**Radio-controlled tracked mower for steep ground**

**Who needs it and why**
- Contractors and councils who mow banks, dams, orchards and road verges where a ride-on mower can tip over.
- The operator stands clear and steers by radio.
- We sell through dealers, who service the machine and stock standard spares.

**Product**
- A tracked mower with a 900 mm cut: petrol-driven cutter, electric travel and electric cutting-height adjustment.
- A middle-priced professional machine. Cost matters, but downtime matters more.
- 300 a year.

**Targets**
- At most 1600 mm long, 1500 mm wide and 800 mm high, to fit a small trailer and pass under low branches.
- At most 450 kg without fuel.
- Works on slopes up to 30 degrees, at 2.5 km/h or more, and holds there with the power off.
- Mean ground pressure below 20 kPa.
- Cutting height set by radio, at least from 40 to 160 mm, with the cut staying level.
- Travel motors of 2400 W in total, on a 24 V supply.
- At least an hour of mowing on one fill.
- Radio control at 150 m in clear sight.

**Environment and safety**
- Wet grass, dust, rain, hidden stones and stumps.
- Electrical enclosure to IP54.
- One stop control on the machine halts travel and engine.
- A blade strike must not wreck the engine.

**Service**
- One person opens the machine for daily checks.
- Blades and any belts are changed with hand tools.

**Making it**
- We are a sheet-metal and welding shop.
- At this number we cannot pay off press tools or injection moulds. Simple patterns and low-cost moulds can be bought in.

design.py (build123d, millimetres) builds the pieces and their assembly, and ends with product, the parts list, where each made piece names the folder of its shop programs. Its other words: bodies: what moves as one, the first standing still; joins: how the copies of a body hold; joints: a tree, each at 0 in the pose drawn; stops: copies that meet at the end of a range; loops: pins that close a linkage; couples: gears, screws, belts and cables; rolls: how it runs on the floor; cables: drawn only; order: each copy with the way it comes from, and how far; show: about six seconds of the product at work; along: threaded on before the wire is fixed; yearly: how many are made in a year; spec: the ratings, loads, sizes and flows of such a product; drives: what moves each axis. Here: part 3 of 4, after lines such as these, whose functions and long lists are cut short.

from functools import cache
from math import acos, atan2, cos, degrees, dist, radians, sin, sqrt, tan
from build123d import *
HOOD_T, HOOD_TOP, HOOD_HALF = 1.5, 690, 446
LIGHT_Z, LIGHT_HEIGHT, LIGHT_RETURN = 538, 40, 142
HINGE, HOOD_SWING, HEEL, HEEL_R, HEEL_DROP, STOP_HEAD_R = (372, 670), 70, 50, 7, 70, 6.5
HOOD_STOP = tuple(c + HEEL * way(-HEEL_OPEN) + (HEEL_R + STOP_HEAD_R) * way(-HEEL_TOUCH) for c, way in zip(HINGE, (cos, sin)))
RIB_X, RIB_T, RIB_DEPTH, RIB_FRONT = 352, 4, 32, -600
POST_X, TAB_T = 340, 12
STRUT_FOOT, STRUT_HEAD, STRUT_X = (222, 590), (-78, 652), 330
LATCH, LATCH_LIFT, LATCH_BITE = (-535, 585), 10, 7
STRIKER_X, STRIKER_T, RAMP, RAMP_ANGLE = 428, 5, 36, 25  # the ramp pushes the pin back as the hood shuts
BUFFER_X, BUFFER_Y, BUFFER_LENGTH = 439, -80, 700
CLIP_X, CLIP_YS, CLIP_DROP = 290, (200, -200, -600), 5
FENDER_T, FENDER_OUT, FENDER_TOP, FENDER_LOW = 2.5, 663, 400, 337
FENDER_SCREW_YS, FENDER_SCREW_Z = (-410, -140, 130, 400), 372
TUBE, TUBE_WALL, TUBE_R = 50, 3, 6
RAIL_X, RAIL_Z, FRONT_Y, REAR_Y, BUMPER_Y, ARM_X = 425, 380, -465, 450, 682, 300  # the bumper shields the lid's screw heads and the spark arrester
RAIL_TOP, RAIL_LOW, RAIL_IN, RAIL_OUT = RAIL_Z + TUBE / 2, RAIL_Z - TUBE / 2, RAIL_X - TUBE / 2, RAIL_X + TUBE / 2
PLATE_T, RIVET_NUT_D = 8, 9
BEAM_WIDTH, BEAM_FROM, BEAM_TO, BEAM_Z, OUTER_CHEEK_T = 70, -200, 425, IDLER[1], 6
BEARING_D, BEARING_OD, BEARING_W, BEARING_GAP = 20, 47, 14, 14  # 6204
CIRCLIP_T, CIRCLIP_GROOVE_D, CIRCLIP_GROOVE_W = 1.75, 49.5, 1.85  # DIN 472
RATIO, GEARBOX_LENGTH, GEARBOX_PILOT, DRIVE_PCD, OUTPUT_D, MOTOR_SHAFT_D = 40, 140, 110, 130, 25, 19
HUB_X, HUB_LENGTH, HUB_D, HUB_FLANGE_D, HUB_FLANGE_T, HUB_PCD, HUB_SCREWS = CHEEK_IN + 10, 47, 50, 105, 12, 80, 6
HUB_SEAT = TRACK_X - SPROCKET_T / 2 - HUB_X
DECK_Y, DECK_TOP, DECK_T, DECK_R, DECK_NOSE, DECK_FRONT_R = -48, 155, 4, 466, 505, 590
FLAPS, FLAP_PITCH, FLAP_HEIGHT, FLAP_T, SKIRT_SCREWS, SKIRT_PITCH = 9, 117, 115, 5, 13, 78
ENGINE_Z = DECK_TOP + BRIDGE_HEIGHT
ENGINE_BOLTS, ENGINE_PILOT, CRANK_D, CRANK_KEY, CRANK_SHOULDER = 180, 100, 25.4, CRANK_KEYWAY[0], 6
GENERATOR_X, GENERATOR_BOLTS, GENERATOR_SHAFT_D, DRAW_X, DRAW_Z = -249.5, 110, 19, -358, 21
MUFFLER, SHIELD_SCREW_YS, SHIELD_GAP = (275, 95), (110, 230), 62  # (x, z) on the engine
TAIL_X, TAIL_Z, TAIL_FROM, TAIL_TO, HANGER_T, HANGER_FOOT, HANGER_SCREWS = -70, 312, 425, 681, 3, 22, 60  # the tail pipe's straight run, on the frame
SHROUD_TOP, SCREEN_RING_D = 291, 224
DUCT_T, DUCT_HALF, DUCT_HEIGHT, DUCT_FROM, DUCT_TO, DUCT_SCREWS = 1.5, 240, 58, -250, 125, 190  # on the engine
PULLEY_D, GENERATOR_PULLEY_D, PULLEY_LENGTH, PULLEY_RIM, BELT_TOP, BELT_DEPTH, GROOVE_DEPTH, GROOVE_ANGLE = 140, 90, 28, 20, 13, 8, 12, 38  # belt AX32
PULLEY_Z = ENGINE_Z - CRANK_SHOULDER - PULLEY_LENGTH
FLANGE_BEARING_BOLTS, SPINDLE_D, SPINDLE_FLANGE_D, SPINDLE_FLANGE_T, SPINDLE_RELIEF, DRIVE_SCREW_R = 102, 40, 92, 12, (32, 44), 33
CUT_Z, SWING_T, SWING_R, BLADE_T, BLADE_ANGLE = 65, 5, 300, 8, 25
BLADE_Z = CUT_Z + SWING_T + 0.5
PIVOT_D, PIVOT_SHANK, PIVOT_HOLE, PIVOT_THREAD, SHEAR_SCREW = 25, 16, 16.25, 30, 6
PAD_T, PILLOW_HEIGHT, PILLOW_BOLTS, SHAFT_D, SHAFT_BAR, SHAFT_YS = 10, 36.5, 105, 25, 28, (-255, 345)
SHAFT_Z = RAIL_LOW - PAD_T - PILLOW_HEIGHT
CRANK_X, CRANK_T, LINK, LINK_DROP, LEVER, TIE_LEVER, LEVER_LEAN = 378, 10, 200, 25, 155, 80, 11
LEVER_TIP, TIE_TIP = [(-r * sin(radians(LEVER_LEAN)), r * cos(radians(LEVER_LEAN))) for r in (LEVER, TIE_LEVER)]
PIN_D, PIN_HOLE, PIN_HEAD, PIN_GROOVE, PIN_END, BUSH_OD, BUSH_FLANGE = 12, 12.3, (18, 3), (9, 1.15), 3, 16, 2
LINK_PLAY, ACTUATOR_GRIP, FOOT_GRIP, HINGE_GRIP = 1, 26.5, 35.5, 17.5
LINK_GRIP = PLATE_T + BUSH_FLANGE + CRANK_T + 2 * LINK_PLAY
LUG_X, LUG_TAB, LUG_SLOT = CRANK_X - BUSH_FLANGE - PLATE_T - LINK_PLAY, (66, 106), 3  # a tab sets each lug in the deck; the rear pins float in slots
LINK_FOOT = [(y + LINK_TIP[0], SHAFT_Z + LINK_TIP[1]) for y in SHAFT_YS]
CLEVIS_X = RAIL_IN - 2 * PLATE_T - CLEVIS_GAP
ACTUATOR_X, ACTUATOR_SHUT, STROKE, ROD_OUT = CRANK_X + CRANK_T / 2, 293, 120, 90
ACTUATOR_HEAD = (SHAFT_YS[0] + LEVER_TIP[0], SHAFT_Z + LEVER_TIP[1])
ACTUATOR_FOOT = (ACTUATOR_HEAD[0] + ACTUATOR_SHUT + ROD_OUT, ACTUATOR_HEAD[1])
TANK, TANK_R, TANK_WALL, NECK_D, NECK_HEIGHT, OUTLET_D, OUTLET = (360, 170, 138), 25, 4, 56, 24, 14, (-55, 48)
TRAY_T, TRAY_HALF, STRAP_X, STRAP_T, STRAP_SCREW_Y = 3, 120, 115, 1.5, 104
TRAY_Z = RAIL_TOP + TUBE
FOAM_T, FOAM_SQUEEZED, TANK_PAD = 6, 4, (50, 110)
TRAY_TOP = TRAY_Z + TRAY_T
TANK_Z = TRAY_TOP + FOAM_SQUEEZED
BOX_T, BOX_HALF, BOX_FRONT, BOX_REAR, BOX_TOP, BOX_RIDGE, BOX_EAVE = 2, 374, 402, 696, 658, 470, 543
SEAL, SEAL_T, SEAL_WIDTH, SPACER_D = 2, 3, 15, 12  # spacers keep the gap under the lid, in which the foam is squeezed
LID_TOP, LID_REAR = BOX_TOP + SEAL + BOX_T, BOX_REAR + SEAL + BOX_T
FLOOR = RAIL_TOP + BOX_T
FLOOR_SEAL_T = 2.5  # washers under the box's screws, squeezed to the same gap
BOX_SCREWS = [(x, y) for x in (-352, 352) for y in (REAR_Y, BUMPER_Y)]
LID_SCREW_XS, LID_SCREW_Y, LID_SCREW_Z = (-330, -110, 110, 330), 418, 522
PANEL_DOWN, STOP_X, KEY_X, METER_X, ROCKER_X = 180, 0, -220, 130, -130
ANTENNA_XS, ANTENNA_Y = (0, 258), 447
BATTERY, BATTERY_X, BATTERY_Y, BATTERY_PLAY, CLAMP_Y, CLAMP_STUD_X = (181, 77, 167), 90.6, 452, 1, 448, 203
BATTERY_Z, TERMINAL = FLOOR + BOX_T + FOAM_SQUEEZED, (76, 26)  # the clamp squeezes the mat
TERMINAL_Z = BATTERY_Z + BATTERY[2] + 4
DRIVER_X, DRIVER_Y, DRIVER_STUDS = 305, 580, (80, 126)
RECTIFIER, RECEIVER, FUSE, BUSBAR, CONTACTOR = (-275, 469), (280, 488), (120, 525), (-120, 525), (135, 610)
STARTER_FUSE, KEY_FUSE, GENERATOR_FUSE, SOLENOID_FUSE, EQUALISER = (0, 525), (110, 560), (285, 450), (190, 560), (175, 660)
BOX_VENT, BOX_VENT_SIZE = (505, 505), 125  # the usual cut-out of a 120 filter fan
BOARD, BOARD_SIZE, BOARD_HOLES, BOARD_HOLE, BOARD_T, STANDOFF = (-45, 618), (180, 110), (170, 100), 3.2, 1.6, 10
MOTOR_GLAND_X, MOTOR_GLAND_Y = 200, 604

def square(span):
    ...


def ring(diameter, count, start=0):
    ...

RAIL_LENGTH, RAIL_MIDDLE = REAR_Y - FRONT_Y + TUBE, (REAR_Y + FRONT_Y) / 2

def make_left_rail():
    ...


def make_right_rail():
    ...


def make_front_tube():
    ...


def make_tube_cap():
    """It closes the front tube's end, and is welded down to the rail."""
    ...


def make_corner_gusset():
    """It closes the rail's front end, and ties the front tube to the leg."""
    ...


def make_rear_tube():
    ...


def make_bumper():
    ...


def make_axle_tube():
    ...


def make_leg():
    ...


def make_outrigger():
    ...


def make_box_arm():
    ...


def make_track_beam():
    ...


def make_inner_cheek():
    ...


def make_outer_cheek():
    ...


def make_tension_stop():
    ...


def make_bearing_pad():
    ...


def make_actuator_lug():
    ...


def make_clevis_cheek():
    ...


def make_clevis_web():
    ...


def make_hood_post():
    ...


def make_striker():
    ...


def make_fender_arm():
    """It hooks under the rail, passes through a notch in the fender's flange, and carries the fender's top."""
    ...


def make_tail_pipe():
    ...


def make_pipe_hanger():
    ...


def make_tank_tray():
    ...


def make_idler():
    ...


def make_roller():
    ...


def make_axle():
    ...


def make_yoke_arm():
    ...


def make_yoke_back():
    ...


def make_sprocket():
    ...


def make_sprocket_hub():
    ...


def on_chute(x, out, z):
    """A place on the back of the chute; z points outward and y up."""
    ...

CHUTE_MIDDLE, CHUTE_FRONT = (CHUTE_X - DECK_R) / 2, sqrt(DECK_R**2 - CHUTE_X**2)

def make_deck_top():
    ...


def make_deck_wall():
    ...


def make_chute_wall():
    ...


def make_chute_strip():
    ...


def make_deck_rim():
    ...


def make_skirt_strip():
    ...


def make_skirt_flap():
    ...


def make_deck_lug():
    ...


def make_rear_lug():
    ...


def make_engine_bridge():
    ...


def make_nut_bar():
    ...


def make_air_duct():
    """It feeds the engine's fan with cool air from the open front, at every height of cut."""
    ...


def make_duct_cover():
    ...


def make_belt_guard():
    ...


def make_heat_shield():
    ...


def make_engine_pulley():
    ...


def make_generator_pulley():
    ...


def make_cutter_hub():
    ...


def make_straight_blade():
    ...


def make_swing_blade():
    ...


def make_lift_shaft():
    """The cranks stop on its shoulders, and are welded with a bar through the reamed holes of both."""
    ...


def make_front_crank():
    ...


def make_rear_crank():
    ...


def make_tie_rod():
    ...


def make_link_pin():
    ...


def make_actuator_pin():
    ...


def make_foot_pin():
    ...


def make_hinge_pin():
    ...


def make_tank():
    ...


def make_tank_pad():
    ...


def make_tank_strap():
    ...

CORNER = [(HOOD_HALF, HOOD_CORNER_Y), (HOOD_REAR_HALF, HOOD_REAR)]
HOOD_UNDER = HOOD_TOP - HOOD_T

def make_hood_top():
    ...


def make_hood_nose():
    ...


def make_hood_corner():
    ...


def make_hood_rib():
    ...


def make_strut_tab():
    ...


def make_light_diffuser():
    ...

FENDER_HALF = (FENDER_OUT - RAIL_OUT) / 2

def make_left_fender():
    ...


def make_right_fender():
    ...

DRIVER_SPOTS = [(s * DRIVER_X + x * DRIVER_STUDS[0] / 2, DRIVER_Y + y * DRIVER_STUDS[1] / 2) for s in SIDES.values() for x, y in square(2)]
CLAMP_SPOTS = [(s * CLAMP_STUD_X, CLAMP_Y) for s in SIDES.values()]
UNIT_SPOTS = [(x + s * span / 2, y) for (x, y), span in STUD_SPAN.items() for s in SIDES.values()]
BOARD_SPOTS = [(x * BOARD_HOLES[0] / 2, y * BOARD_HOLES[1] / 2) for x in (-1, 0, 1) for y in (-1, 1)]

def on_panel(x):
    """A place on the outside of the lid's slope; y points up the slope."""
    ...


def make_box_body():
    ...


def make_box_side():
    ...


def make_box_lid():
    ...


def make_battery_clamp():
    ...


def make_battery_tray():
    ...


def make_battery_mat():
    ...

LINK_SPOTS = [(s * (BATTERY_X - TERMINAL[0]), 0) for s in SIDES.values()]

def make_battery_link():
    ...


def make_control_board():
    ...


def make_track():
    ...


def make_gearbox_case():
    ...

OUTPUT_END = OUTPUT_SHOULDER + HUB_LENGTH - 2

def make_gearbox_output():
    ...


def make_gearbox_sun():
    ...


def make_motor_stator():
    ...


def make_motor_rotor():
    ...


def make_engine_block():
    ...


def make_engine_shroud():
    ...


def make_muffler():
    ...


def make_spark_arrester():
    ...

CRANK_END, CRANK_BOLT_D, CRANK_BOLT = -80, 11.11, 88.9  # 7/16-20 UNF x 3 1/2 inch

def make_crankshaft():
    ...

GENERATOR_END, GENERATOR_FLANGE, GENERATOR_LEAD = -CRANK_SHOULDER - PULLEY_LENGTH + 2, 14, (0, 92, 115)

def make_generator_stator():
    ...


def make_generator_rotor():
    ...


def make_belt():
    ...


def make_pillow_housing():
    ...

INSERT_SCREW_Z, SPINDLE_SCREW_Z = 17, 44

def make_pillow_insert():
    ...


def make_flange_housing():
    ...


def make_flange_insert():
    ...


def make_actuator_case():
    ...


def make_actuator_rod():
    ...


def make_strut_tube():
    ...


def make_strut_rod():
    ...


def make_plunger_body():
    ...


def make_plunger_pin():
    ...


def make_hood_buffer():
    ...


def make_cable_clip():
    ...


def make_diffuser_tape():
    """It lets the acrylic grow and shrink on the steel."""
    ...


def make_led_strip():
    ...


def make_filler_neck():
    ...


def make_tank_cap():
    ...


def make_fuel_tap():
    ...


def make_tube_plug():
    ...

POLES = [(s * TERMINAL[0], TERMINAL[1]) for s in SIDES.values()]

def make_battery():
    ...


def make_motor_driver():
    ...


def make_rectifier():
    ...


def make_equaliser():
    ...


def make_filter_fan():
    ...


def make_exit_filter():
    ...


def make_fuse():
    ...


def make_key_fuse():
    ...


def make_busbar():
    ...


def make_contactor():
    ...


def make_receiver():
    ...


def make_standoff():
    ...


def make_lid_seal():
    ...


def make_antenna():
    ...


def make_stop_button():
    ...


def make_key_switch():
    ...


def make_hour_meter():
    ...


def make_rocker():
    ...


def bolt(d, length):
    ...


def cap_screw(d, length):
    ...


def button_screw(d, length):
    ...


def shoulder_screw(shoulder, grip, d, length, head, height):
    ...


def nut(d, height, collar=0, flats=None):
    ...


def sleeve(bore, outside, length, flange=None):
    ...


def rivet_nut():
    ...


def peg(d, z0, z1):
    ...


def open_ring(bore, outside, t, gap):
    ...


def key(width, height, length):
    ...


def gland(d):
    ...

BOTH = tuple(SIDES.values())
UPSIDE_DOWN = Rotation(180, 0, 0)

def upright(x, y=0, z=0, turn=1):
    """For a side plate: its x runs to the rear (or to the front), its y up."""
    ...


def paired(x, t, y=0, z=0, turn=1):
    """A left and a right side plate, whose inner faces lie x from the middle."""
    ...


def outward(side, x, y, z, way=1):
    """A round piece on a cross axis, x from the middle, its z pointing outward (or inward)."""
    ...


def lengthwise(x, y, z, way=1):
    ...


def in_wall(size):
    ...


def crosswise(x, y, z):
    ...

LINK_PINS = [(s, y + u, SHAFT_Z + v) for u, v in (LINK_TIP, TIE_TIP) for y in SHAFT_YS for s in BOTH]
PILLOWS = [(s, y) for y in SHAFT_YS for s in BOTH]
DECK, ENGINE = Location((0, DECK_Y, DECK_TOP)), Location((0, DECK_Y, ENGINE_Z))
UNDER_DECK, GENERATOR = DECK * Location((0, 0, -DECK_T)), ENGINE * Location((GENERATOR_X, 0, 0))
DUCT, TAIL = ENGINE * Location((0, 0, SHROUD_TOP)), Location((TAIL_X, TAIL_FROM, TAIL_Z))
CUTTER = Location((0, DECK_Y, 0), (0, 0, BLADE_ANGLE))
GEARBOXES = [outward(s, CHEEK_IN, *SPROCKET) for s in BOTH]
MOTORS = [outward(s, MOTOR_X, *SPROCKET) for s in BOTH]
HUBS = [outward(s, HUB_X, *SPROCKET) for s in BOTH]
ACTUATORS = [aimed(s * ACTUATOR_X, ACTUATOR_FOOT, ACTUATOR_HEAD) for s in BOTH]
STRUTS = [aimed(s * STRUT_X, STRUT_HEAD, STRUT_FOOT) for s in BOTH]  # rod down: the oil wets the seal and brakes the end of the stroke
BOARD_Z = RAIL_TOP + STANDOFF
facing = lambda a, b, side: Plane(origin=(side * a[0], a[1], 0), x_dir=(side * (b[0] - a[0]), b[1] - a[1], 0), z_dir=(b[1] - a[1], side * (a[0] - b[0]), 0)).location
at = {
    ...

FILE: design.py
    "Drive screw": [CUTTER * Location((*p, BLADE_Z)) * UPSIDE_DOWN for p in ring(2 * DRIVE_SCREW_R, 2)],
    "Swing blade": [CUTTER * Rotation(0, 0, a) * Location((SWING_R, 0, CUT_Z)) for a in (0, 180)],
    "Lift shaft": [outward(1, 0, y, SHAFT_Z) for y in SHAFT_YS],
    "Front crank": paired(CRANK_X, CRANK_T, SHAFT_YS[0], SHAFT_Z),
    "Rear crank": paired(CRANK_X, CRANK_T, SHAFT_YS[1], SHAFT_Z),
    "Tie rod": paired(LUG_X, PLATE_T, SHAFT_YS[0] + TIE_TIP[0], SHAFT_Z + TIE_TIP[1]),
    "Pillow block": [upright(s * RAIL_X, y, SHAFT_Z, s) for s, y in PILLOWS],
    "Pillow washer": [Location((s * RAIL_X, y + k * PILLOW_BOLTS / 2, RAIL_LOW - PAD_T - 15)) * UPSIDE_DOWN for s, y in PILLOWS for k in BOTH],
    "Link bush": [outward(s, CRANK_X, y, z) for s, y, z in LINK_PINS],

    "Link pin": [outward(s, LUG_X - LINK_PLAY / 2 * ((y, z) == LINK_FOOT[1]), y, z) for s, y, z in LINK_PINS],
    "Actuator pin": [outward(s, ACTUATOR_X - 13, *ACTUATOR_HEAD) for s in BOTH],
    "Foot pin": [outward(s, CLEVIS_X, *ACTUATOR_FOOT) for s in BOTH],
    "Hinge pin": [outward(s, POST_X, *HINGE) for s in BOTH],
    "Hinge washer": [outward(s, POST_X + PLATE_T + 0.75, *HINGE) for s in BOTH],
    "Hood stop": [outward(s, POST_X + PLATE_T, *HOOD_STOP) for s in BOTH],
    "Tank pad": [*[Location((s * STRAP_X, FRONT_Y, TRAY_TOP)) for s in BOTH], *[Location((s * (TANK[0] / 2 + FOAM_SQUEEZED), FRONT_Y, TANK_Z + TANK_R + TANK_PAD[0] / 2), (0, -s * 90, 0)) for s in BOTH]],
    "Tank strap": [Location((s * STRAP_X, FRONT_Y, TRAY_TOP)) for s in BOTH],
    "Strap screw": [Location((x * STRAP_X, FRONT_Y + y * STRAP_SCREW_Y, TRAY_TOP + STRAP_T)) for x, y in square(2)],
    "Strap nut": [Location((x * STRAP_X, FRONT_Y + y * STRAP_SCREW_Y, TRAY_Z)) * UPSIDE_DOWN for x, y in square(2)],
    "Hood corner": [facing(*CORNER, 1) * Location((0, 0, -HOOD_T)), facing(*CORNER, -1)],
    "Hood rib": paired(RIB_X, RIB_T),
    "Strut tab": paired(RIB_X - TAB_T, TAB_T, *STRUT_HEAD),
    "Strut screw": [outward(s, x - 20, *spot, -1) for s in BOTH for x, spot in ((POST_X, STRUT_FOOT), (RIB_X - TAB_T, STRUT_HEAD))],
    "Hood buffer": [Location((s * BUFFER_X, BUFFER_Y, RAIL_TOP)) for s in BOTH],
    "Cable clip": [Location((CLIP_X, y, HOOD_UNDER)) * UPSIDE_DOWN for y in CLIP_YS],
    "Fender nut": [outward(s, RAIL_OUT, y, FENDER_SCREW_Z) for s in BOTH for y in FENDER_SCREW_YS],
    "Fender screw": [outward(s, RAIL_OUT + FENDER_T, y, FENDER_SCREW_Z) for s in BOTH for y in FENDER_SCREW_YS],
    "Box side": paired(BOX_HALF, BOX_T),
    "Box nut": [Location((*p, RAIL_TOP)) for p in BOX_SCREWS],
    "Floor seal": [Location((*p, FLOOR)) for p in BOX_SCREWS],
    "Box screw": [Location((*p, FLOOR + SEAL)) for p in BOX_SCREWS],
    "Lid nut": [*[Location((x, LID_SCREW_Y, BOX_TOP)) for x in LID_SCREW_XS], *[lengthwise(x, BOX_REAR, LID_SCREW_Z) for x in LID_SCREW_XS]],
    "Lid screw": [*[Location((x, LID_SCREW_Y, LID_TOP)) for x in LID_SCREW_XS], *[lengthwise(x, LID_REAR, LID_SCREW_Z) for x in LID_SCREW_XS]],
    "Stud": [Location((*p, RAIL_TOP)) for p in DRIVER_SPOTS + UNIT_SPOTS + CLAMP_SPOTS],
    "Stud nut": [*[Location((*p, FLOOR + 4)) for p in DRIVER_SPOTS + UNIT_SPOTS], *[Location((*p, FLOOR + BOX_T)) for p in CLAMP_SPOTS]],
    "Standoff": [Location((BOARD[0] + x, BOARD[1] + y, RAIL_TOP)) for x, y in BOARD_SPOTS],
    "Board screw": [Location((BOARD[0] + x, BOARD[1] + y, BOARD_Z + BOARD_T)) for x, y in BOARD_SPOTS],
    "Battery": [Location((s * BATTERY_X, BATTERY_Y, BATTERY_Z)) for s in BOTH],
    "Link screw": [Location((x, BATTERY_Y + TERMINAL[1], TERMINAL_Z + 2)) for x, _ in LINK_SPOTS],
    "Motor driver": [Location((s * DRIVER_X, DRIVER_Y, FLOOR)) for s in BOTH],
    "Motor gland": [*[Location((s * MOTOR_GLAND_X, MOTOR_GLAND_Y, RAIL_TOP)) * UPSIDE_DOWN for s in BOTH], *in_wall(25)],
    "Wall gland": in_wall(20),
    "Small gland": in_wall(16),
    "Antenna": [Location((x, ANTENNA_Y, LID_TOP)) for x in ANTENNA_XS],
}
at["Lid spacer"] = at["Lid nut"]
at["Pin clip"] = [p * Location((0, 0, grip)) for name, grip in (("Link pin", LINK_GRIP), ("Actuator pin", ACTUATOR_GRIP), ("Foot pin", FOOT_GRIP), ("Hinge pin", HINGE_GRIP)) for p in at[name]]
BEHIND_SHEET = Location((0, 0, -BOX_T)) * UPSIDE_DOWN

if __name__ == "__main__":
    each = lambda piece, places, shift=Location(): [place * shift * piece for place in places]
    assembly = Compound(children=[
        Location((RAIL_X, RAIL_MIDDLE, RAIL_Z)) * make_left_rail(),  # Left rail-1
        Location((-RAIL_X, RAIL_MIDDLE, RAIL_Z)) * make_right_rail(),  # Right rail-1
        crosswise(0, FRONT_Y, RAIL_Z + TUBE) * make_front_tube(),  # Front tube-1
        crosswise(0, REAR_Y, RAIL_Z) * make_rear_tube(),  # Rear tube-1
        crosswise(0, REAR_Y, BEAM_Z) * make_axle_tube(),  # Axle tube-1
        crosswise(0, BUMPER_Y, RAIL_Z) * make_bumper(),  # Bumper-1
        *each(make_leg(), at["Leg"]),  # Leg
        *each(make_corner_gusset(), at["Corner gusset"]),  # Corner gusset
        *each(make_tube_cap(), at["Tube cap"]),  # Tube cap
        *each(make_outrigger(), at["Outrigger"]),  # Outrigger
        *each(make_box_arm(), at["Box arm"]),  # Box arm
        *each(make_track_beam(), at["Track beam"]),  # Track beam
        *each(make_inner_cheek(), at["Inner cheek"]),  # Inner cheek
        *each(make_outer_cheek(), at["Outer cheek"]),  # Outer cheek
        *each(make_tension_stop(), at["Tension stop"]),  # Tension stop
        *each(make_bearing_pad(), at["Bearing pad"]),  # Bearing pad
        *each(make_actuator_lug(), at["Actuator lug"]),  # Actuator lug
        *each(make_clevis_web(), at["Clevis web"]),  # Clevis web
        *each(make_clevis_cheek(), at["Clevis cheek"]),  # Clevis cheek
        *each(make_hood_post(), at["Hood post"]),  # Hood post
        *each(make_fender_arm(), at["Fender arm"]),  # Fender arm
        Location((STRIKER_X, 0, 0)) * make_striker(),  # Striker-1
        Location((0, FRONT_Y, TRAY_Z)) * make_tank_tray(),  # Tank tray-1
        *each(make_tube_plug(), at["Tube plug"]),  # Tube plug
        *each(make_track(), at["Track"]),  # Track
        *each(make_idler(), at["Idler"]),  # Idler
        *each(make_roller(), at["Roller"]),  # Roller
        *each(make_axle(), at["Axle"]),  # Axle
        *each(sleeve(BEARING_D, 28.6, BEARING_W), at["Wheel bearing"]),  # Inner ring
        *each(sleeve(28.7, BEARING_OD, BEARING_W), at["Wheel bearing"]),  # Outer ring
        *each(open_ring(42, CIRCLIP_GROOVE_D, CIRCLIP_T, 9), at["Circlip"]),  # Circlip
        *each(bolt(10, 25), at["Roller screw"]),  # Roller screw
        *each(sleeve(10.5, 20, 2), at["Idler washer"]),  # Idler washer
        *each(bolt(10, 25), at["Idler washer"], Location((0, 0, 2))),  # Idler screw
        *each(make_yoke_arm(), at["Yoke arm"]),  # Yoke arm
        *each(make_yoke_back(), at["Yoke back"]),  # Yoke back
        *each(bolt(12, 100), at["Tension screw"]),  # Tension screw
        *each(nut(12, 10.8), at["Thrust nut"]),  # Thrust nut
        *each(nut(12, 6), at["Thrust nut"], Location((0, 0, 10.8))),  # Jam nut
        *each(make_gearbox_case(), GEARBOXES),  # Gearbox case
        *each(make_gearbox_output(), GEARBOXES),  # Gearbox output
        *each(make_gearbox_sun(), GEARBOXES),  # Gearbox sun
        *each(cap_screw(8, 20), at["Gearbox screw"]),  # Gearbox screw
        *each(make_motor_stator(), MOTORS),  # Motor stator
        *each(make_motor_rotor(), MOTORS),  # Motor rotor
        *each(key(6, 6, 25), MOTORS, Location((MOTOR_SHAFT_D / 2 - 3.5, 0, 12))),  # Motor key
        *each(cap_screw(8, 25), at["Motor screw"]),  # Motor screw
        *each(key(8, 7, 36), HUBS, Location((OUTPUT_D / 2 - 4, 0, 4))),  # Sprocket key
        *each(make_sprocket_hub(), HUBS),  # Sprocket hub
        *each(make_sprocket(), HUBS, Location((0, 0, HUB_SEAT))),  # Sprocket
        *each(bolt(10, 25), at["Sprocket screw"]),  # Sprocket screw
        *each(sleeve(11, 34, 3), HUBS, Location((0, 0, HUB_LENGTH))),  # Hub washer
        *each(bolt(10, 25), HUBS, Location((0, 0, HUB_LENGTH + 3))),  # Hub screw
        UNDER_DECK * make_deck_top(),  # Deck top-1
        UNDER_DECK * make_deck_wall(),  # Deck wall-1
        UNDER_DECK * make_chute_wall(),  # Chute wall-1
        UNDER_DECK * make_deck_rim(),  # Deck rim-1
        *each(make_deck_lug(), at["Deck lug"]),  # Deck lug
        *each(make_rear_lug(), at["Rear lug"]),  # Rear lug
        *each(make_skirt_flap(), at["Skirt flap"]),  # Skirt flap
        DECK * make_skirt_strip(),  # Skirt strip-1
        DECK * on_chute(CHUTE_MIDDLE, FLAP_T - 1, 0).location * make_chute_strip(),  # Chute strip-1
        *each(button_screw(5, 20), at["Skirt screw"]),  # Skirt screw
        *each(nut(5, 4.7, 1.5), at["Skirt nut"]),  # Skirt nut
        *each(button_screw(5, 12), at["Deck screw"]),  # Deck screw
        *each(nut(5, 4.7, 1.5), at["Deck nut"]),  # Deck nut
        UNDER_DECK * UPSIDE_DOWN * make_flange_housing(),  # Flange housing-1
        UNDER_DECK * UPSIDE_DOWN * make_flange_insert(),  # Flange insert-1
        UNDER_DECK * UPSIDE_DOWN * lengthwise(0, -SPINDLE_D / 2 - 8, SPINDLE_SCREW_Z, -1) * peg(8, -8, 0),  # Spindle screw-1
        *each(sleeve(13, 24, 2.5), at["Bearing washer"]),  # Bearing washer
        *each(bolt(12, 35), at["Bearing washer"], Location((0, 0, 2.5))),  # Bearing bolt
        *each(nut(12, 10, flats=19), at["Bearing nut"]),  # Bearing nut
        ENGINE * make_engine_bridge(),  # Engine bridge-1
        *each(make_belt_guard(), at["Belt guard"]),  # Belt guard
        *each(bolt(6, 16), at["Guard screw"]),  # Guard screw
        *each(nut(6, 5.2, 1.8), at["Guard nut"]),  # Guard nut
        *each(bolt(10, 25), at["Bridge bolt"]),  # Bridge bolt
        *each(nut(10, 8.4, 3), at["Bridge nut"]),  # Bridge nut
        ENGINE * make_engine_block(),  # Engine block-1
        ENGINE * make_engine_shroud(),  # Engine shroud-1
        ENGINE * make_muffler(),  # Muffler-1
        CUTTER * Location((0, 0, ENGINE_Z)) * make_crankshaft(),  # Crankshaft-1
        *each(bolt(10, 25), at["Engine screw"]),  # Engine screw
        ENGINE * Location((MUFFLER[0], sum(SHIELD_SCREW_YS) / 2, MUFFLER[1])) * make_heat_shield(),  # Heat shield-1
        *each(bolt(6, 10), at["Shield screw"]),  # Shield screw
        DUCT * make_air_duct(),  # Air duct-1
        DUCT * make_duct_cover(),  # Duct cover-1
        *each(bolt(6, 10), at["Duct screw"]),  # Duct screw
        TAIL * make_tail_pipe(),  # Tail pipe-1
        lengthwise(TAIL_X, TAIL_TO, TAIL_Z) * make_spark_arrester(),  # Spark arrester-1
        *each(make_pipe_hanger(), at["Pipe hanger"]),  # Pipe hanger
        *each(rivet_nut(), at["Hanger nut"]),  # Hanger nut
        *each(bolt(6, 16), at["Hanger screw"]),  # Hanger screw
        GENERATOR * make_generator_stator(),  # Generator stator-1
        GENERATOR * make_generator_rotor(),  # Generator rotor-1
        *each(sleeve(8.4, 16, 1.6), at["Generator washer"]),  # Generator washer
        *each(cap_screw(8, 30), at["Generator washer"], Location((0, 0, 1.6))),  # Generator screw
        *each(make_nut_bar(), at["Nut bar"]),  # Nut bar
        ENGINE * outward(-1, -DRAW_X, 0, DRAW_Z) * bolt(8, 40),  # Draw screw-1
        ENGINE * outward(-1, -DRAW_X - DECK_T, 0, DRAW_Z, -1) * nut(8, 6.8),  # Draw nut-1
        GENERATOR * Location((GENERATOR_SHAFT_D / 2 - 3.5, 0, GENERATOR_END + 3)) * key(6, 6, 20),  # Generator key-1
        Location((GENERATOR_X, DECK_Y, PULLEY_Z)) * make_generator_pulley(),  # Generator pulley-1
        Location((GENERATOR_X, DECK_Y, PULLEY_Z)) * UPSIDE_DOWN * sleeve(9, 28, 3),  # Pulley washer-1
        Location((GENERATOR_X, DECK_Y, PULLEY_Z - 3)) * UPSIDE_DOWN * bolt(8, 20),  # Pulley screw-1
        Location((0, DECK_Y, PULLEY_Z + PULLEY_RIM / 2)) * make_belt(),  # Belt-1
        CUTTER * Location((CRANK_D / 2 - 3.6, 0, ENGINE_Z + CRANK_END + 4)) * key(CRANK_KEY, CRANK_KEY, 64),  # Crank key-1
        CUTTER * Location((0, 0, PULLEY_Z)) * make_engine_pulley(),  # Engine pulley-1
        CUTTER * Location((0, 0, BLADE_Z + BLADE_T)) * make_cutter_hub(),  # Cutter hub-1
        CUTTER * Location((0, 0, BLADE_Z)) * make_straight_blade(),  # Straight blade-1
        CUTTER * Location((0, 0, BLADE_Z)) * UPSIDE_DOWN * sleeve(11.5, 42, 4),  # Friction washer-1
        CUTTER * Location((0, 0, BLADE_Z - 4)) * UPSIDE_DOWN * bolt(CRANK_BOLT_D, CRANK_BOLT),  # Centre bolt-1
        *each(bolt(SHEAR_SCREW, 20), at["Drive screw"]),  # Drive screw
        *each(make_swing_blade(), at["Swing blade"]),  # Swing blade
        *each(shoulder_screw(PIVOT_D, SWING_T + 0.5, PIVOT_SHANK, PIVOT_THREAD, 36, 5), at["Swing blade"], UPSIDE_DOWN),  # Blade bolt
        *each(nut(PIVOT_SHANK, 14.8, 4.8), at["Swing blade"], Location((0, 0, BLADE_Z + BLADE_T - CUT_Z))),  # Blade nut
        *each(make_lift_shaft(), at["Lift shaft"]),  # Lift shaft
        *each(make_front_crank(), at["Front crank"]),  # Front crank
        *each(make_rear_crank(), at["Rear crank"]),  # Rear crank
        *each(make_tie_rod(), at["Tie rod"]),  # Tie rod
        *each(make_pillow_housing(), at["Pillow block"]),  # Pillow housing
        *each(make_pillow_insert(), at["Pillow block"]),  # Pillow insert
        *each(peg(6, -6, 0), at["Pillow block"], lengthwise(0, -SHAFT_D / 2 - 6, INSERT_SCREW_Z, -1)),  # Insert screw
        *each(sleeve(10.5, 20, 2), at["Pillow washer"]),  # Pillow washer
        *each(bolt(10, 30), at["Pillow washer"], Location((0, 0, 2))),  # Pillow screw
        *each(sleeve(PIN_D + 0.05, BUSH_OD + 0.04, CRANK_T, (20, BUSH_FLANGE)), at["Link bush"]),  # Link bush
        *each(make_link_pin(), at["Link pin"]),  # Link pin
        *each(make_actuator_pin(), at["Actuator pin"]),  # Actuator pin
        *each(make_foot_pin(), at["Foot pin"]),  # Foot pin
        *each(make_hinge_pin(), at["Hinge pin"]),  # Hinge pin
        *each(open_ring(PIN_GROOVE[0], 18.5, 1.1, 7.6), at["Pin clip"]),  # Pin clip
        *each(make_actuator_case(), ACTUATORS),  # Actuator case
        *each(make_actuator_rod(), ACTUATORS, Location((0, 0, ROD_OUT))),  # Actuator rod
        Location((0, FRONT_Y, TANK_Z)) * make_tank(),  # Tank-1
        Location((0, FRONT_Y, TANK_Z + TANK[2])) * make_filler_neck(),  # Filler neck-1
        Location((0, FRONT_Y, TANK_Z + TANK[2] + NECK_HEIGHT)) * make_tank_cap(),  # Tank cap-1
        Location((OUTLET[0], FRONT_Y + OUTLET[1], TANK_Z), (0, 180, 0)) * make_fuel_tap(),  # Fuel tap-1
        *each(make_tank_strap(), at["Tank strap"]),  # Tank strap
        *each(make_tank_pad(), at["Tank pad"]),  # Tank pad
        *each(bolt(6, 16), at["Strap screw"]),  # Strap screw
        *each(nut(6, 5.2, 1.8), at["Strap nut"]),  # Strap nut
        Location((0, 0, 0)) * make_hood_top(),  # Hood top-1
        Location((0, 0, 0)) * make_hood_nose(),  # Hood nose-1
        *each(make_hood_corner(), at["Hood corner"]),  # Hood corner
        *each(make_hood_rib(), at["Hood rib"]),  # Hood rib
        *each(make_strut_tab(), at["Strut tab"]),  # Strut tab
        Location((0, 0, LIGHT_Z)) * make_diffuser_tape(),  # Diffuser tape-1
        Location((0, 0, LIGHT_Z)) * make_light_diffuser(),  # Light diffuser-1
        Location((0, 0, LIGHT_Z)) * make_led_strip(),  # LED strip-1
        outward(1, HOOD_HALF - HOOD_T, *LATCH, -1) * nut(16, 8),  # Latch nut-1
        outward(1, HOOD_HALF, *LATCH) * make_plunger_body(),  # Latch body-1
        outward(1, HOOD_HALF, *LATCH) * make_plunger_pin(),  # Latch pin-1
        *each(sleeve(13, 24, 2.5), at["Hinge washer"]),  # Hinge washer
        *each(cap_screw(8, 8), at["Hood stop"]),  # Hood stop
        *each(make_strut_tube(), STRUTS),  # Strut tube
        *each(make_strut_rod(), STRUTS),  # Strut rod
        *each(shoulder_screw(10, 20, 8, 11, 14, 6), at["Strut screw"]),  # Strut screw
        *each(make_hood_buffer(), at["Hood buffer"]),  # Hood buffer
        *each(make_cable_clip(), at["Cable clip"]),  # Cable clip
        Location((RAIL_OUT + FENDER_HALF, 0, 0)) * make_left_fender(),  # Left fender-1
        Location((-RAIL_OUT - FENDER_HALF, 0, 0)) * make_right_fender(),  # Right fender-1
        *each(rivet_nut(), at["Fender nut"]),  # Fender nut
        *each(bolt(6, 16), at["Fender screw"]),  # Fender screw
        Location((0, 0, 0)) * make_box_body(),  # Box body-1
        *each(make_box_side(), at["Box side"]),  # Box side
        Location((0, 0, 0)) * make_box_lid(),  # Box lid-1
        Location((0, 0, 0)) * make_lid_seal(),  # Lid seal-1
        *each(rivet_nut(), at["Box nut"]),  # Box nut
        *each(sleeve(6, 12, FLOOR_SEAL_T), at["Floor seal"], Location((0, 0, SEAL - FLOOR_SEAL_T))),  # Floor seal
        *each(bolt(6, 16), at["Box screw"]),  # Box screw
        *each(rivet_nut(), at["Lid nut"]),  # Lid nut
        *each(sleeve(6.4, SPACER_D, SEAL), at["Lid spacer"]),  # Lid spacer
        *each(button_screw(6, 16), at["Lid screw"]),  # Lid screw
        *each(peg(5, 0, 16), at["Stud"]),  # Stud
        *each(nut(5, 4.7, 1.5), at["Stud nut"]),  # Stud nut
        *each(make_standoff(), at["Standoff"]),  # Standoff
        Location((*BOARD, BOARD_Z)) * make_control_board(),  # Control board-1
        *each(button_screw(3, 6), at["Board screw"]),  # Board screw
        Location((0, BATTERY_Y, FLOOR)) * make_battery_tray(),  # Battery tray-1
        Location((0, BATTERY_Y, FLOOR + BOX_T)) * make_battery_mat(),  # Battery mat-1
        Location((0, BATTERY_Y + TERMINAL[1], TERMINAL_Z)) * make_battery_link(),  # Battery link-1
        *each(button_screw(5, 10), at["Link screw"]),  # Link screw
        *each(make_battery(), at["Battery"]),  # Battery
        Location((0, CLAMP_Y, FLOOR)) * make_battery_clamp(),  # Battery clamp-1
        *each(make_motor_driver(), at["Motor driver"]),  # Motor driver
        Location((*RECTIFIER, FLOOR)) * make_rectifier(),  # Rectifier-1
        Location((*FUSE, FLOOR)) * make_fuse(),  # Main fuse-1
        Location((*STARTER_FUSE, FLOOR)) * make_fuse(),  # Starter fuse-1
        Location((*KEY_FUSE, FLOOR)) * make_key_fuse(),  # Key fuse-1
        Location((*GENERATOR_FUSE, FLOOR)) * make_fuse(),  # Generator fuse-1
        Location((*SOLENOID_FUSE, FLOOR)) * make_key_fuse(),  # Solenoid fuse-1
        Location((*EQUALISER, FLOOR)) * make_equaliser(),  # Equaliser-1
        Location((*BUSBAR, FLOOR)) * make_busbar(),  # Minus busbar-1
        Location((*CONTACTOR, FLOOR)) * make_contactor(),  # Contactor-1
        Location((*RECEIVER, FLOOR)) * make_receiver(),  # Receiver-1
        *each(gland(25), at["Motor gland"]),  # Motor gland
        *each(nut(25, 6, flats=32), at["Motor gland"], BEHIND_SHEET),  # Motor gland nut
        *each(gland(20), at["Wall gland"]),  # Wall gland
        *each(nut(20, 6, flats=26), at["Wall gland"], BEHIND_SHEET),  # Wall gland nut
        *each(gland(16), at["Small gland"]),  # Small gland
        *each(nut(16, 5, flats=20), at["Small gland"], BEHIND_SHEET),  # Small gland nut
        upright(-BOX_HALF - BOX_T, *BOX_VENT, -1) * make_filter_fan(),  # Filter fan-1
        upright(BOX_HALF + BOX_T, *BOX_VENT) * make_exit_filter(),  # Exit filter-1
        *each(make_antenna(), at["Antenna"]),  # Antenna
        *each(nut(12, 6), at["Antenna"], BEHIND_SHEET),  # Antenna nut
        on_panel(STOP_X) * make_stop_button(),  # Stop button-1
        on_panel(KEY_X) * make_key_switch(),  # Key switch-1
        *each(nut(22, 5, flats=27), [on_panel(STOP_X), on_panel(KEY_X)], BEHIND_SHEET),  # Switch nut
        on_panel(METER_X) * make_hour_meter(),  # Hour meter-1
        on_panel(ROCKER_X) * make_rocker(),  # Light switch-1
    ])


# ---------------------------------------------------------------- product

ORANGE, BLACK, ZINC = "#f4600f paint", "#161616 paint", "zinc steel"
S235, DC01, C45, WEAR = "mild steel S235", "steel DC01", "steel C45", "wear steel 450 HB"
X, Y, Z, NX, NY, NZ = [1, 0, 0], [0, 1, 0], [0, 0, 1], [-1, 0, 0], [0, -1, 0], [0, 0, -1]


def made(material, finish, *names):
    return {name: {"folder": name.lower().replace(" ", "_"), "material": material, "finish": finish} for name in names}


def standard(size, *names):
    return {name: {"bought": size} for name in names}


def unit(title, finish, grams, material="steel", **more):
    return {"bought": title, "finish": finish, "material": material, "grams": grams, **more}


def thread(d, pitch, start, end, male=False):
    return {"male": male, "d": d, "pitch": pitch, "from": list(start), "to": list(end)}


def upright_threads(d, pitch, centres, z0, z1, male=False):
    return [thread(d, pitch, (*p, z0), (*p, z1), male) for p in centres]


def n(name, *numbers):
    """Copies by number; without numbers, all that stand in the table of places."""
    return [f"{name}-{k}" for k in numbers or range(1, len(at[name]) + 1)]


def run(name, first, count):
    return n(name, *range(first, first + count))


def one(*names):
    return [f"{name}-1" for name in names]


GEARBOX = "planetary gearbox 120, 40:1, 260 N m, sealed, taper roller output bearings"
MOTOR = "brushless motor 24 V 1200 W 3200 rpm IP65 with Hall sensors and spring-applied brake"
PETROL = "four-stroke petrol motor 608 cc 22 hp, vertical shaft, electric start, with pulse fuel pump and muffler"
ALTERNATOR = "permanent-magnet generator 28 V 2500 W, three-phase"
RAM = "linear actuator 24 V 3 A 2500 N, stroke 120, self-locking, with limit switches"
PLUNGER, STRUT = "spring index plunger M16x1.5, pin 8", "gas spring 18/8, 400 N, stroke 200, with eyes"
WHEEL_BEARING = "sealed ball bearing 6204-2RS C3, 20 x 47 x 14"
DARK, ALLOY = "black plastic", "aluminium"

pieces = {
    **made(S235, BLACK, "Left rail", "Right rail", "Front tube", "Rear tube", "Axle tube", "Bumper", "Leg", "Outrigger", "Box arm", "Track beam"),
    **made(S235, BLACK, "Inner cheek", "Outer cheek", "Tension stop", "Bearing pad", "Actuator lug", "Clevis web", "Clevis cheek", "Hood post", "Striker", "Tank tray", "Fender arm"),
    **made(S235, BLACK, "Deck top", "Deck wall", "Chute wall", "Deck rim", "Deck lug", "Rear lug", "Skirt strip", "Chute strip", "Engine bridge", "Belt guard"),
    **made(S235, ZINC, "Yoke arm", "Yoke back", "Lift shaft", "Front crank", "Rear crank", "Tie rod", "Nut bar"),
    **made("ductile iron", BLACK, "Idler", "Roller"),
    **made(C45, ZINC, "Axle", "Sprocket hub", "Engine pulley", "Generator pulley", "Cutter hub", "Link pin", "Actuator pin", "Foot pin", "Hinge pin"),
    **made(WEAR, BLACK, "Sprocket", "Straight blade", "Swing blade"),
    **made(DC01, ORANGE, "Hood top", "Hood nose", "Hood corner", "Left fender", "Right fender", "Box body", "Box side", "Box lid", "Battery tray"),
    **made("copper", "tin", "Battery link"),
    **made(S235, ORANGE, "Hood rib", "Strut tab"),
    **made(DC01, ZINC, "Tank strap", "Battery clamp"),
    **made("stainless steel 430", "stainless steel", "Heat shield"),
    **made("stainless steel 304", "stainless steel", "Tail pipe", "Pipe hanger"),
    **made("aluminium 5052-H32", ALLOY, "Air duct", "Duct cover"),
    **made("rubber NR", "black rubber", "Skirt flap"),
    **made("foam", "black rubber", "Battery mat", "Tank pad"),
    **made("acrylic", "white plastic", "Light diffuser"),
    **made("HDPE", DARK, "Tank"),
    **made("FR4", "green", "Control board"),
    **made(S235, BLACK, "Corner gusset", "Tube cap"),
    "Track": unit("rubber track 170 x 72 x 39, steel cords and links", "black rubber", 21000, "rubber"),
    "Gearbox case": unit(GEARBOX, ALLOY, 6200, threads=upright_threads(8, 1.25, ring(DRIVE_PCD, 4, 45), 0, -18) + upright_threads(8, 1.25, ring(DRIVE_PCD, 4, 45), -GEARBOX_LENGTH, 20 - GEARBOX_LENGTH)),
    "Gearbox output": unit(GEARBOX, "steel", 2000, threads=[thread(10, 1.5, (0, 0, OUTPUT_END), (0, 0, OUTPUT_END - 24))]),
    "Gearbox sun": unit(GEARBOX, "steel", 400),
    "Motor stator": unit(MOTOR, BLACK, 5600, ALLOY),
    "Motor rotor": unit(MOTOR, "steel", 1800),
    "Engine block": unit(PETROL, ALLOY, 22000, ALLOY, threads=upright_threads(10, 1.5, square(ENGINE_BOLTS), 0, 24)),
    "Engine shroud": unit(PETROL, DARK, 2000, "PA6-GF30", threads=upright_threads(6, 1, square(DUCT_SCREWS), SHROUD_TOP, SHROUD_TOP - 12)),
    "Muffler": unit(PETROL, "blackened steel", 2800, threads=upright_threads(6, 1, [(MUFFLER[0], y) for y in SHIELD_SCREW_YS], MUFFLER[1] + SHIELD_GAP - 1, MUFFLER[1] + SHIELD_GAP - 13)),
    "Crankshaft": unit(PETROL, "blackened steel", 12000, threads=[thread(CRANK_BOLT_D, 1.27, (0, 0, CRANK_END), (0, 0, CRANK_END + 34))]),
    "Spark arrester": unit("clamp-on spark arrester for 28 mm pipe", "stainless steel", 70, "stainless steel"),

    "Generator stator": unit(ALTERNATOR, ALLOY, 4600, ALLOY, threads=[thread(8, 1.25, (-80, 0, DRAW_Z), (-54, 0, DRAW_Z))]),
    "Generator rotor": unit(ALTERNATOR, "steel", 2200, threads=[thread(8, 1.25, (0, 0, GENERATOR_END), (0, 0, GENERATOR_END + 20))]),
    "Belt": unit("cogged V-belt AX32, 13 x 8, 863 outside", "black rubber", 100, "rubber"),
    "Pillow housing": unit("pillow block bearing UCP205", "#2b4a7a paint", 650, "cast iron"),
    "Pillow insert": unit("pillow block bearing UCP205", "steel", 120, threads=[thread(6, 1, (0, -17, INSERT_SCREW_Z), (0, -SHAFT_D / 2, INSERT_SCREW_Z))]),
    "Flange housing": unit("flange bearing UCF208", "#2b4a7a paint", 1550, "cast iron"),
    "Flange insert": unit("flange bearing UCF208", "steel", 350, threads=[thread(8, 1.25, (0, -26.5, SPINDLE_SCREW_Z), (0, -SPINDLE_D / 2, SPINDLE_SCREW_Z))]),
    "Actuator case": unit(RAM, ALLOY, 1900, ALLOY),
    "Actuator rod": unit(RAM, "stainless steel", 500),
    "Strut tube": unit(STRUT, BLACK, 160),
    "Strut rod": unit(STRUT, "chrome", 110),
    "Latch body": unit(PLUNGER, ZINC, 30, threads=[thread(16, 1.5, (0, 0, 0), (0, 0, -15), True)]),
    "Latch pin": unit(PLUNGER, "stainless steel", 35),
    "Latch nut": unit("weld nut DIN 929 M16x1.5", ORANGE, 18, threads=[thread(16, 1.5, (0, 0, 0), (0, 0, 8))]),
    "Circlip": unit("circlip DIN 472 47 x 1.75", "blackened steel", 7, "spring steel", flexible=True),
    "Link bush": unit("oiled sintered bronze flange bush 12 x 16 x 12", "bronze", 8, "sintered bronze"),
    "Motor key": unit("parallel key DIN 6885 6 x 6 x 25", "steel", 7),
    "Generator key": unit("parallel key DIN 6885 6 x 6 x 20", "steel", 5),
    "Sprocket key": unit("parallel key DIN 6885 8 x 7 x 36", "steel", 15),
    "Crank key": unit("parallel key 1/4 x 1/4 x 2 1/2 inch", "steel", 20),
    "Hub washer": unit("washer DIN 440 M10, 34 x 3", ZINC, 19),
    "Pulley washer": unit("washer DIN 440 M8, 28 x 3", ZINC, 13),
    "Friction washer": unit("mower blade friction washer 11.5 x 42 x 4", ZINC, 40),
    "Centre bolt": unit("hexagon bolt 7/16-20 UNF x 3 1/2 inch, grade 8", ZINC, 80, threads=[thread(CRANK_BOLT_D, 1.27, (0, 0, 0), (0, 0, -CRANK_BOLT), True)]),
    "Blade bolt": unit(
        "hardened mower blade bolt, shoulder 25 x 5.5, plain shank 16 x 7, M16, 10.9", ZINC, 110,
        threads=[thread(PIVOT_SHANK, 2, (0, 0, -SWING_T - BLADE_T + 0.5), (0, 0, -SWING_T - 0.5 - PIVOT_THREAD), True)],
    ),
    "Bearing nut": unit("weld nut DIN 929 M12", BLACK, 14, threads=[thread(12, 1.75, (0, 0, 0), (0, 0, 10))]),
    "Strut screw": unit("hexagon shoulder screw 10 x 20, M8", ZINC, 22, threads=[thread(8, 1.25, (0, 0, -20), (0, 0, -31), True)]),
    "Hood buffer": unit("self-adhesive rubber strip 20 x 3", "black rubber", 55, "rubber EPDM"),
    "Cable clip": unit("self-adhesive cable clip for 7 mm", DARK, 2, "PA6"),
    "Lid seal": unit("self-adhesive EPDM foam sealing tape, 3 thick", "black rubber", 25, "foam"),  # four lengths, drawn as one frame
    "Diffuser tape": unit("double-sided acrylic foam tape 6 x 1.2", "white plastic", 10, "foam"),  # four lengths, drawn as one frame
    "Tube plug": unit("ribbed tube plug 50 x 50", DARK, 14, "LDPE"),
    "Filler neck": unit("spin-weld filler neck 56 x 4", DARK, 25, "HDPE", threads=[thread(NECK_D, 4, (0, 0, NECK_HEIGHT), (0, 0, NECK_HEIGHT - 18), True)]),
    "Tank cap": unit("vented fuel cap 56 x 4", DARK, 45, "PA6", threads=[thread(NECK_D, 4, (0, 0, -16), (0, 0, 0))]),
    "Fuel tap": unit("push-in fuel tap with NBR tank bushing 14", ZINC, 45, "rubber NBR"),
    "LED strip": unit("LED strip 24 V 10 W IP67, 40 wide", "white plastic", 160, "PVC"),
    "Battery": unit("lead-acid battery 12 V 20 Ah", DARK, 6000, "ABS", threads=upright_threads(5, 0.8, POLES, BATTERY[2] + 4, BATTERY[2] - 7)),
    "Motor driver": unit("brushless motor driver 24 V 80 A, 150 A peak, IP65", ALLOY, 850, ALLOY),
    "Rectifier": unit("three-phase rectifier-regulator 28 V 100 A, on a heat sink of 0.25 K/W in moving air", ALLOY, 850, ALLOY),
    "Equaliser": unit("battery equaliser for 2 x 12 V in series, 5 A", DARK, 140, "ABS"),
    "Filter fan": unit("filter fan 24 V 6 W, 100 m3/h, IP54, snap-in for a 125 cut-out", DARK, 420, "ABS"),
    "Exit filter": unit("exit filter IP54, snap-in for a 125 cut-out", DARK, 160, "ABS"),
    "Generator fuse": unit("fuse 125 A in a stud holder", DARK, 90, "PA6-GF30"),
    "Solenoid fuse": unit("blade fuse 7.5 A in a holder", DARK, 20, "PA6"),
    "Main fuse": unit("fuse 150 A in a stud holder", DARK, 90, "PA6-GF30"),
    "Starter fuse": unit("slow fuse 150 A in a stud holder", DARK, 90, "PA6-GF30"),
    "Key fuse": unit("blade fuse 20 A in a holder", DARK, 20, "PA6"),
    "Minus busbar": unit("five-stud busbar 200 A", DARK, 110, "PA6-GF30"),
    "Contactor": unit("sealed contactor 24 V 200 A, coil 6 W", DARK, 380, "PA6-GF30"),
    "Receiver": unit("radio receiver 2.4 GHz 5 V, serial output, two antenna sockets", DARK, 18, "ABS"),
    "Antenna": unit("low-profile antenna 2.4 GHz IP67, M12 stud", "white plastic", 60, "ASA", threads=[thread(12, 1.5, (0, 0, 0), (0, 0, -12), True)]),
    "Stop button": unit("emergency stop switch 22 mm, normally closed, 24 V 6 A, IP65", "red plastic", 60, "PA6", threads=[thread(22, 1.5, (0, 0, 0), (0, 0, -16), True)]),
    "Key switch": unit("key switch 22 mm 24 V 16 A, IP65", "chrome", 70, "zinc", threads=[thread(22, 1.5, (0, 0, 0), (0, 0, -16), True)]),
    "Switch nut": unit("panel nut M22x1.5", ZINC, 8, threads=[thread(22, 1.5, (0, 0, 0), (0, 0, 5))]),
    "Hour meter": unit("hour meter and voltmeter 24 V, snap-in, IP65", DARK, 35, "ABS"),
    "Motor gland": unit("cable gland M25", DARK, 18, "PA6", threads=[thread(25, 1.5, (0, 0, 0), (0, 0, -10), True)]),
    "Motor gland nut": unit("gland lock nut M25", DARK, 4, "PA6", threads=[thread(25, 1.5, (0, 0, 0), (0, 0, 6))]),
    "Wall gland": unit("cable gland M20", DARK, 11, "PA6", threads=[thread(20, 1.5, (0, 0, 0), (0, 0, -10), True)]),
    "Wall gland nut": unit("gland lock nut M20", DARK, 3, "PA6", threads=[thread(20, 1.5, (0, 0, 0), (0, 0, 6))]),
    "Small gland": unit("cable gland M16", DARK, 7, "PA6", threads=[thread(16, 1.5, (0, 0, 0), (0, 0, -10), True)]),
    "Small gland nut": unit("gland lock nut M16", DARK, 2, "PA6", threads=[thread(16, 1.5, (0, 0, 0), (0, 0, 5))]),
    "Light switch": unit("rocker switch 24 V 6 A, snap-in, IP65", DARK, 6, "PA6"),
    "Inner ring": unit(WHEEL_BEARING, "steel", 35),
    "Outer ring": unit(WHEEL_BEARING, "steel", 70),
    **standard("ISO4017 M10x25", "Roller screw", "Idler screw", "Sprocket screw", "Hub screw", "Bridge bolt", "Engine screw"),
    **standard("ISO4017 M10x30", "Pillow screw"),
    **standard("ISO4017 M6x20", "Drive screw"),  # class 4.8: in a blade strike they shear at 330 N m, and the blade slips on its washer
    **standard("ISO4017 M12x100", "Tension screw"),
    **standard("ISO4017 M12x35", "Bearing bolt"),
    **standard("ISO4017 M8x20", "Pulley screw"),
    **standard("ISO4762 M8x30", "Generator screw"),
    **standard("ISO4017 M8x40", "Draw screw"),
    **standard("ISO4032 M8", "Draw nut"),
    **standard("ISO4017 M6x10", "Shield screw", "Duct screw"),
    **standard("ISO4017 M6x16", "Fender screw", "Box screw", "Strap screw", "Guard screw", "Hanger screw"),
    **standard("ISO7040 M6", "Strap nut", "Guard nut"),
    **standard("ISO4762 M8x20", "Gearbox screw"),
    **standard("ISO4762 M8x25", "Motor screw"),
    "Skirt screw": {"bought": "ISO7380 M5x20", "finish": "stainless steel"},
    "Deck screw": {"bought": "ISO7380 M5x12", "finish": "stainless steel"},
    **standard("ISO4026 M6x6", "Insert screw"),
    **standard("ISO4026 M8x8", "Spindle screw"),
    **standard("ISO4762 M8x8", "Hood stop"),
    **standard("ISO7380 M6x16", "Lid screw"),
    **standard("ISO7380 M5x10", "Link screw"),
    **standard("ISO7045 M3x6", "Board screw"),
    **standard("ISO7040 M16", "Blade nut"),
    **standard("ISO4032 M12", "Thrust nut"),
    **standard("ISO4035 M12", "Jam nut"),
    **standard("ISO7040 M10", "Bridge nut"),
    **standard("ISO7040 M5", "Stud nut", "Skirt nut", "Deck nut"),
    **standard("ISO4035 M12x1.5", "Antenna nut"),
    **standard("ISO7089 M10", "Idler washer", "Pillow washer"),
    **standard("ISO7089 M8", "Generator washer"),
    **standard("ISO7089 M12", "Bearing washer"),
    **standard("NYLON M12", "Hinge washer"),
    **{name: unit("closed-end rivet nut M6, flush head", ZINC, 6, threads=[thread(6, 1, (0, 0, 0), (0, 0, -17))]) for name in ("Fender nut", "Box nut", "Lid nut", "Hanger nut")},
    "Floor seal": unit("EPDM sealing washer M6, 12 x 2.5", "black rubber", 0.3, "rubber EPDM"),
    "Lid spacer": unit("spacer ring 6.4 x 12 x 2", "stainless steel", 1.3, "stainless steel"),
    **standard("STUD M5x16", "Stud"),
    "Standoff": unit("blind self-clinching standoff M3 x 10", ZINC, 0.9, threads=[thread(3, 0.5, (0, 0, STANDOFF), (0, 0, STANDOFF - 6))]),
    **standard("DIN6799 9", "Pin clip"),
}

DECK_WELDMENT = [*one("Deck top", "Deck wall", "Chute wall", "Deck rim"), *n("Deck lug"), *n("Rear lug"), *n("Bearing nut")]
HOOD_WELDMENT = [*one("Hood top", "Hood nose", "Latch nut"), *n("Hood corner"), *n("Hood rib"), *n("Strut tab")]
bodies = {
    "frame": [],
    "front shaft": [*one("Lift shaft"), *n("Front crank"), *n("Pillow insert", 1, 2), *n("Insert screw", 1, 2), *n("Link bush", 1, 2, 5, 6), *n("Actuator pin"), *n("Pin clip", 9, 10)],
    "rear shaft": ["Lift shaft-2", *n("Rear crank"), *n("Pillow insert", 3, 4), *n("Insert screw", 3, 4), *n("Link bush", 3, 4, 7, 8), *n("Link pin", 3, 4), *n("Pin clip", 3, 4)],
    "deck": [
        *DECK_WELDMENT, *n("Link pin", 1, 2), *n("Pin clip", 1, 2), *run("Generator screw", 1, 4), *run("Bearing bolt", 1, 4),
        *one("Skirt strip", "Chute strip", "Flange housing", "Engine bridge", "Engine block", "Engine shroud", "Muffler", "Heat shield", "Air duct", "Duct cover", "Generator stator", "Draw screw", "Draw nut", "Belt"),
        *[c for name in ("Belt guard", "Guard screw", "Guard nut", "Skirt flap", "Skirt screw", "Skirt nut", "Deck screw", "Deck nut", "Bearing washer") for c in n(name)],
        *[c for name in ("Bridge bolt", "Bridge nut", "Engine screw", "Shield screw", "Duct screw", "Generator washer", "Nut bar") for c in n(name)],
    ],
    "cutter": [*one("Crankshaft", "Crank key", "Engine pulley", "Cutter hub", "Flange insert", "Spindle screw", "Straight blade", "Friction washer", "Centre bolt"), *n("Drive screw"), *n("Blade bolt", 1, 2), *n("Blade nut", 1, 2)],
    "generator rotor": one("Generator rotor", "Generator key", "Generator pulley", "Pulley washer", "Pulley screw"),
    "hood": [*HOOD_WELDMENT, *one("Diffuser tape", "Light diffuser", "LED strip", "Latch body"), *n("Cable clip"), *n("Strut screw", 2, 4)],
    "latch": one("Latch pin"),
}
joints, couples, loops, stops, drives, joins, rolling = [], [], [], [], [], [], []


def joint(name, kind, on, spot, axis, copies=None, moves=None, **more):
    if copies:
        bodies[moves or name] = copies
    joints.append({"name": name, "type": kind, "on": on, "moves": moves or name, "at": list(spot), "axis": list(axis), **more})


def join(kind, *pairs):
    joins.extend([a, b, kind] for a, b in pairs)


def to_each(copy, others):
    return [(copy, other) for other in others]


LIFT_RANGE = [-ROD_OUT, STROKE - ROD_OUT]
joint("front shaft", "hinge", "frame", (0, SHAFT_YS[0], SHAFT_Z), NX)
joint("rear shaft", "hinge", "frame", (0, SHAFT_YS[1], SHAFT_Z), NX)
joint("deck", "hinge", "front shaft", (0, *LINK_FOOT[0]), X)
loops.append({"between": ["deck", "rear shaft"], "type": "slot", "along": Y, "at": [0, *LINK_FOOT[1]], "axis": X})
joint("cutter", "hinge", "deck", (0, DECK_Y, ENGINE_Z), NZ)
joint("generator rotor", "hinge", "deck", (GENERATOR_X, DECK_Y, ENGINE_Z), NZ)
couples.append({"follows": "generator rotor", "drive": "cutter", "between": one("Generator pulley", "Engine pulley"), "belt": "Belt-1"})
drives.append({"joint": "cutter", "by": one("Engine block", "Crankshaft"), "rated": 43, "peak": 45, "speed": 18000})
for k, place in enumerate(at["Swing blade"], 1):
    joint(f"swing blade {k}", "hinge", "cutter", place.position, Z, n("Swing blade", k))
joint("hood", "hinge", "frame", (0, *HINGE), NX, range=[0, HOOD_SWING], after={"latch": LATCH_LIFT}, holds_by=one("Strut rod", "Strut tube"))
joint("latch", "slide", "hood", (HOOD_HALF, *LATCH), X, range=[0, LATCH_LIFT])
stops += [{"joint": "hood", "at": 0, "between": one("Hood top", "Hood buffer")}, {"joint": "hood", "at": HOOD_SWING, "between": one("Hood rib", "Hood stop")}]
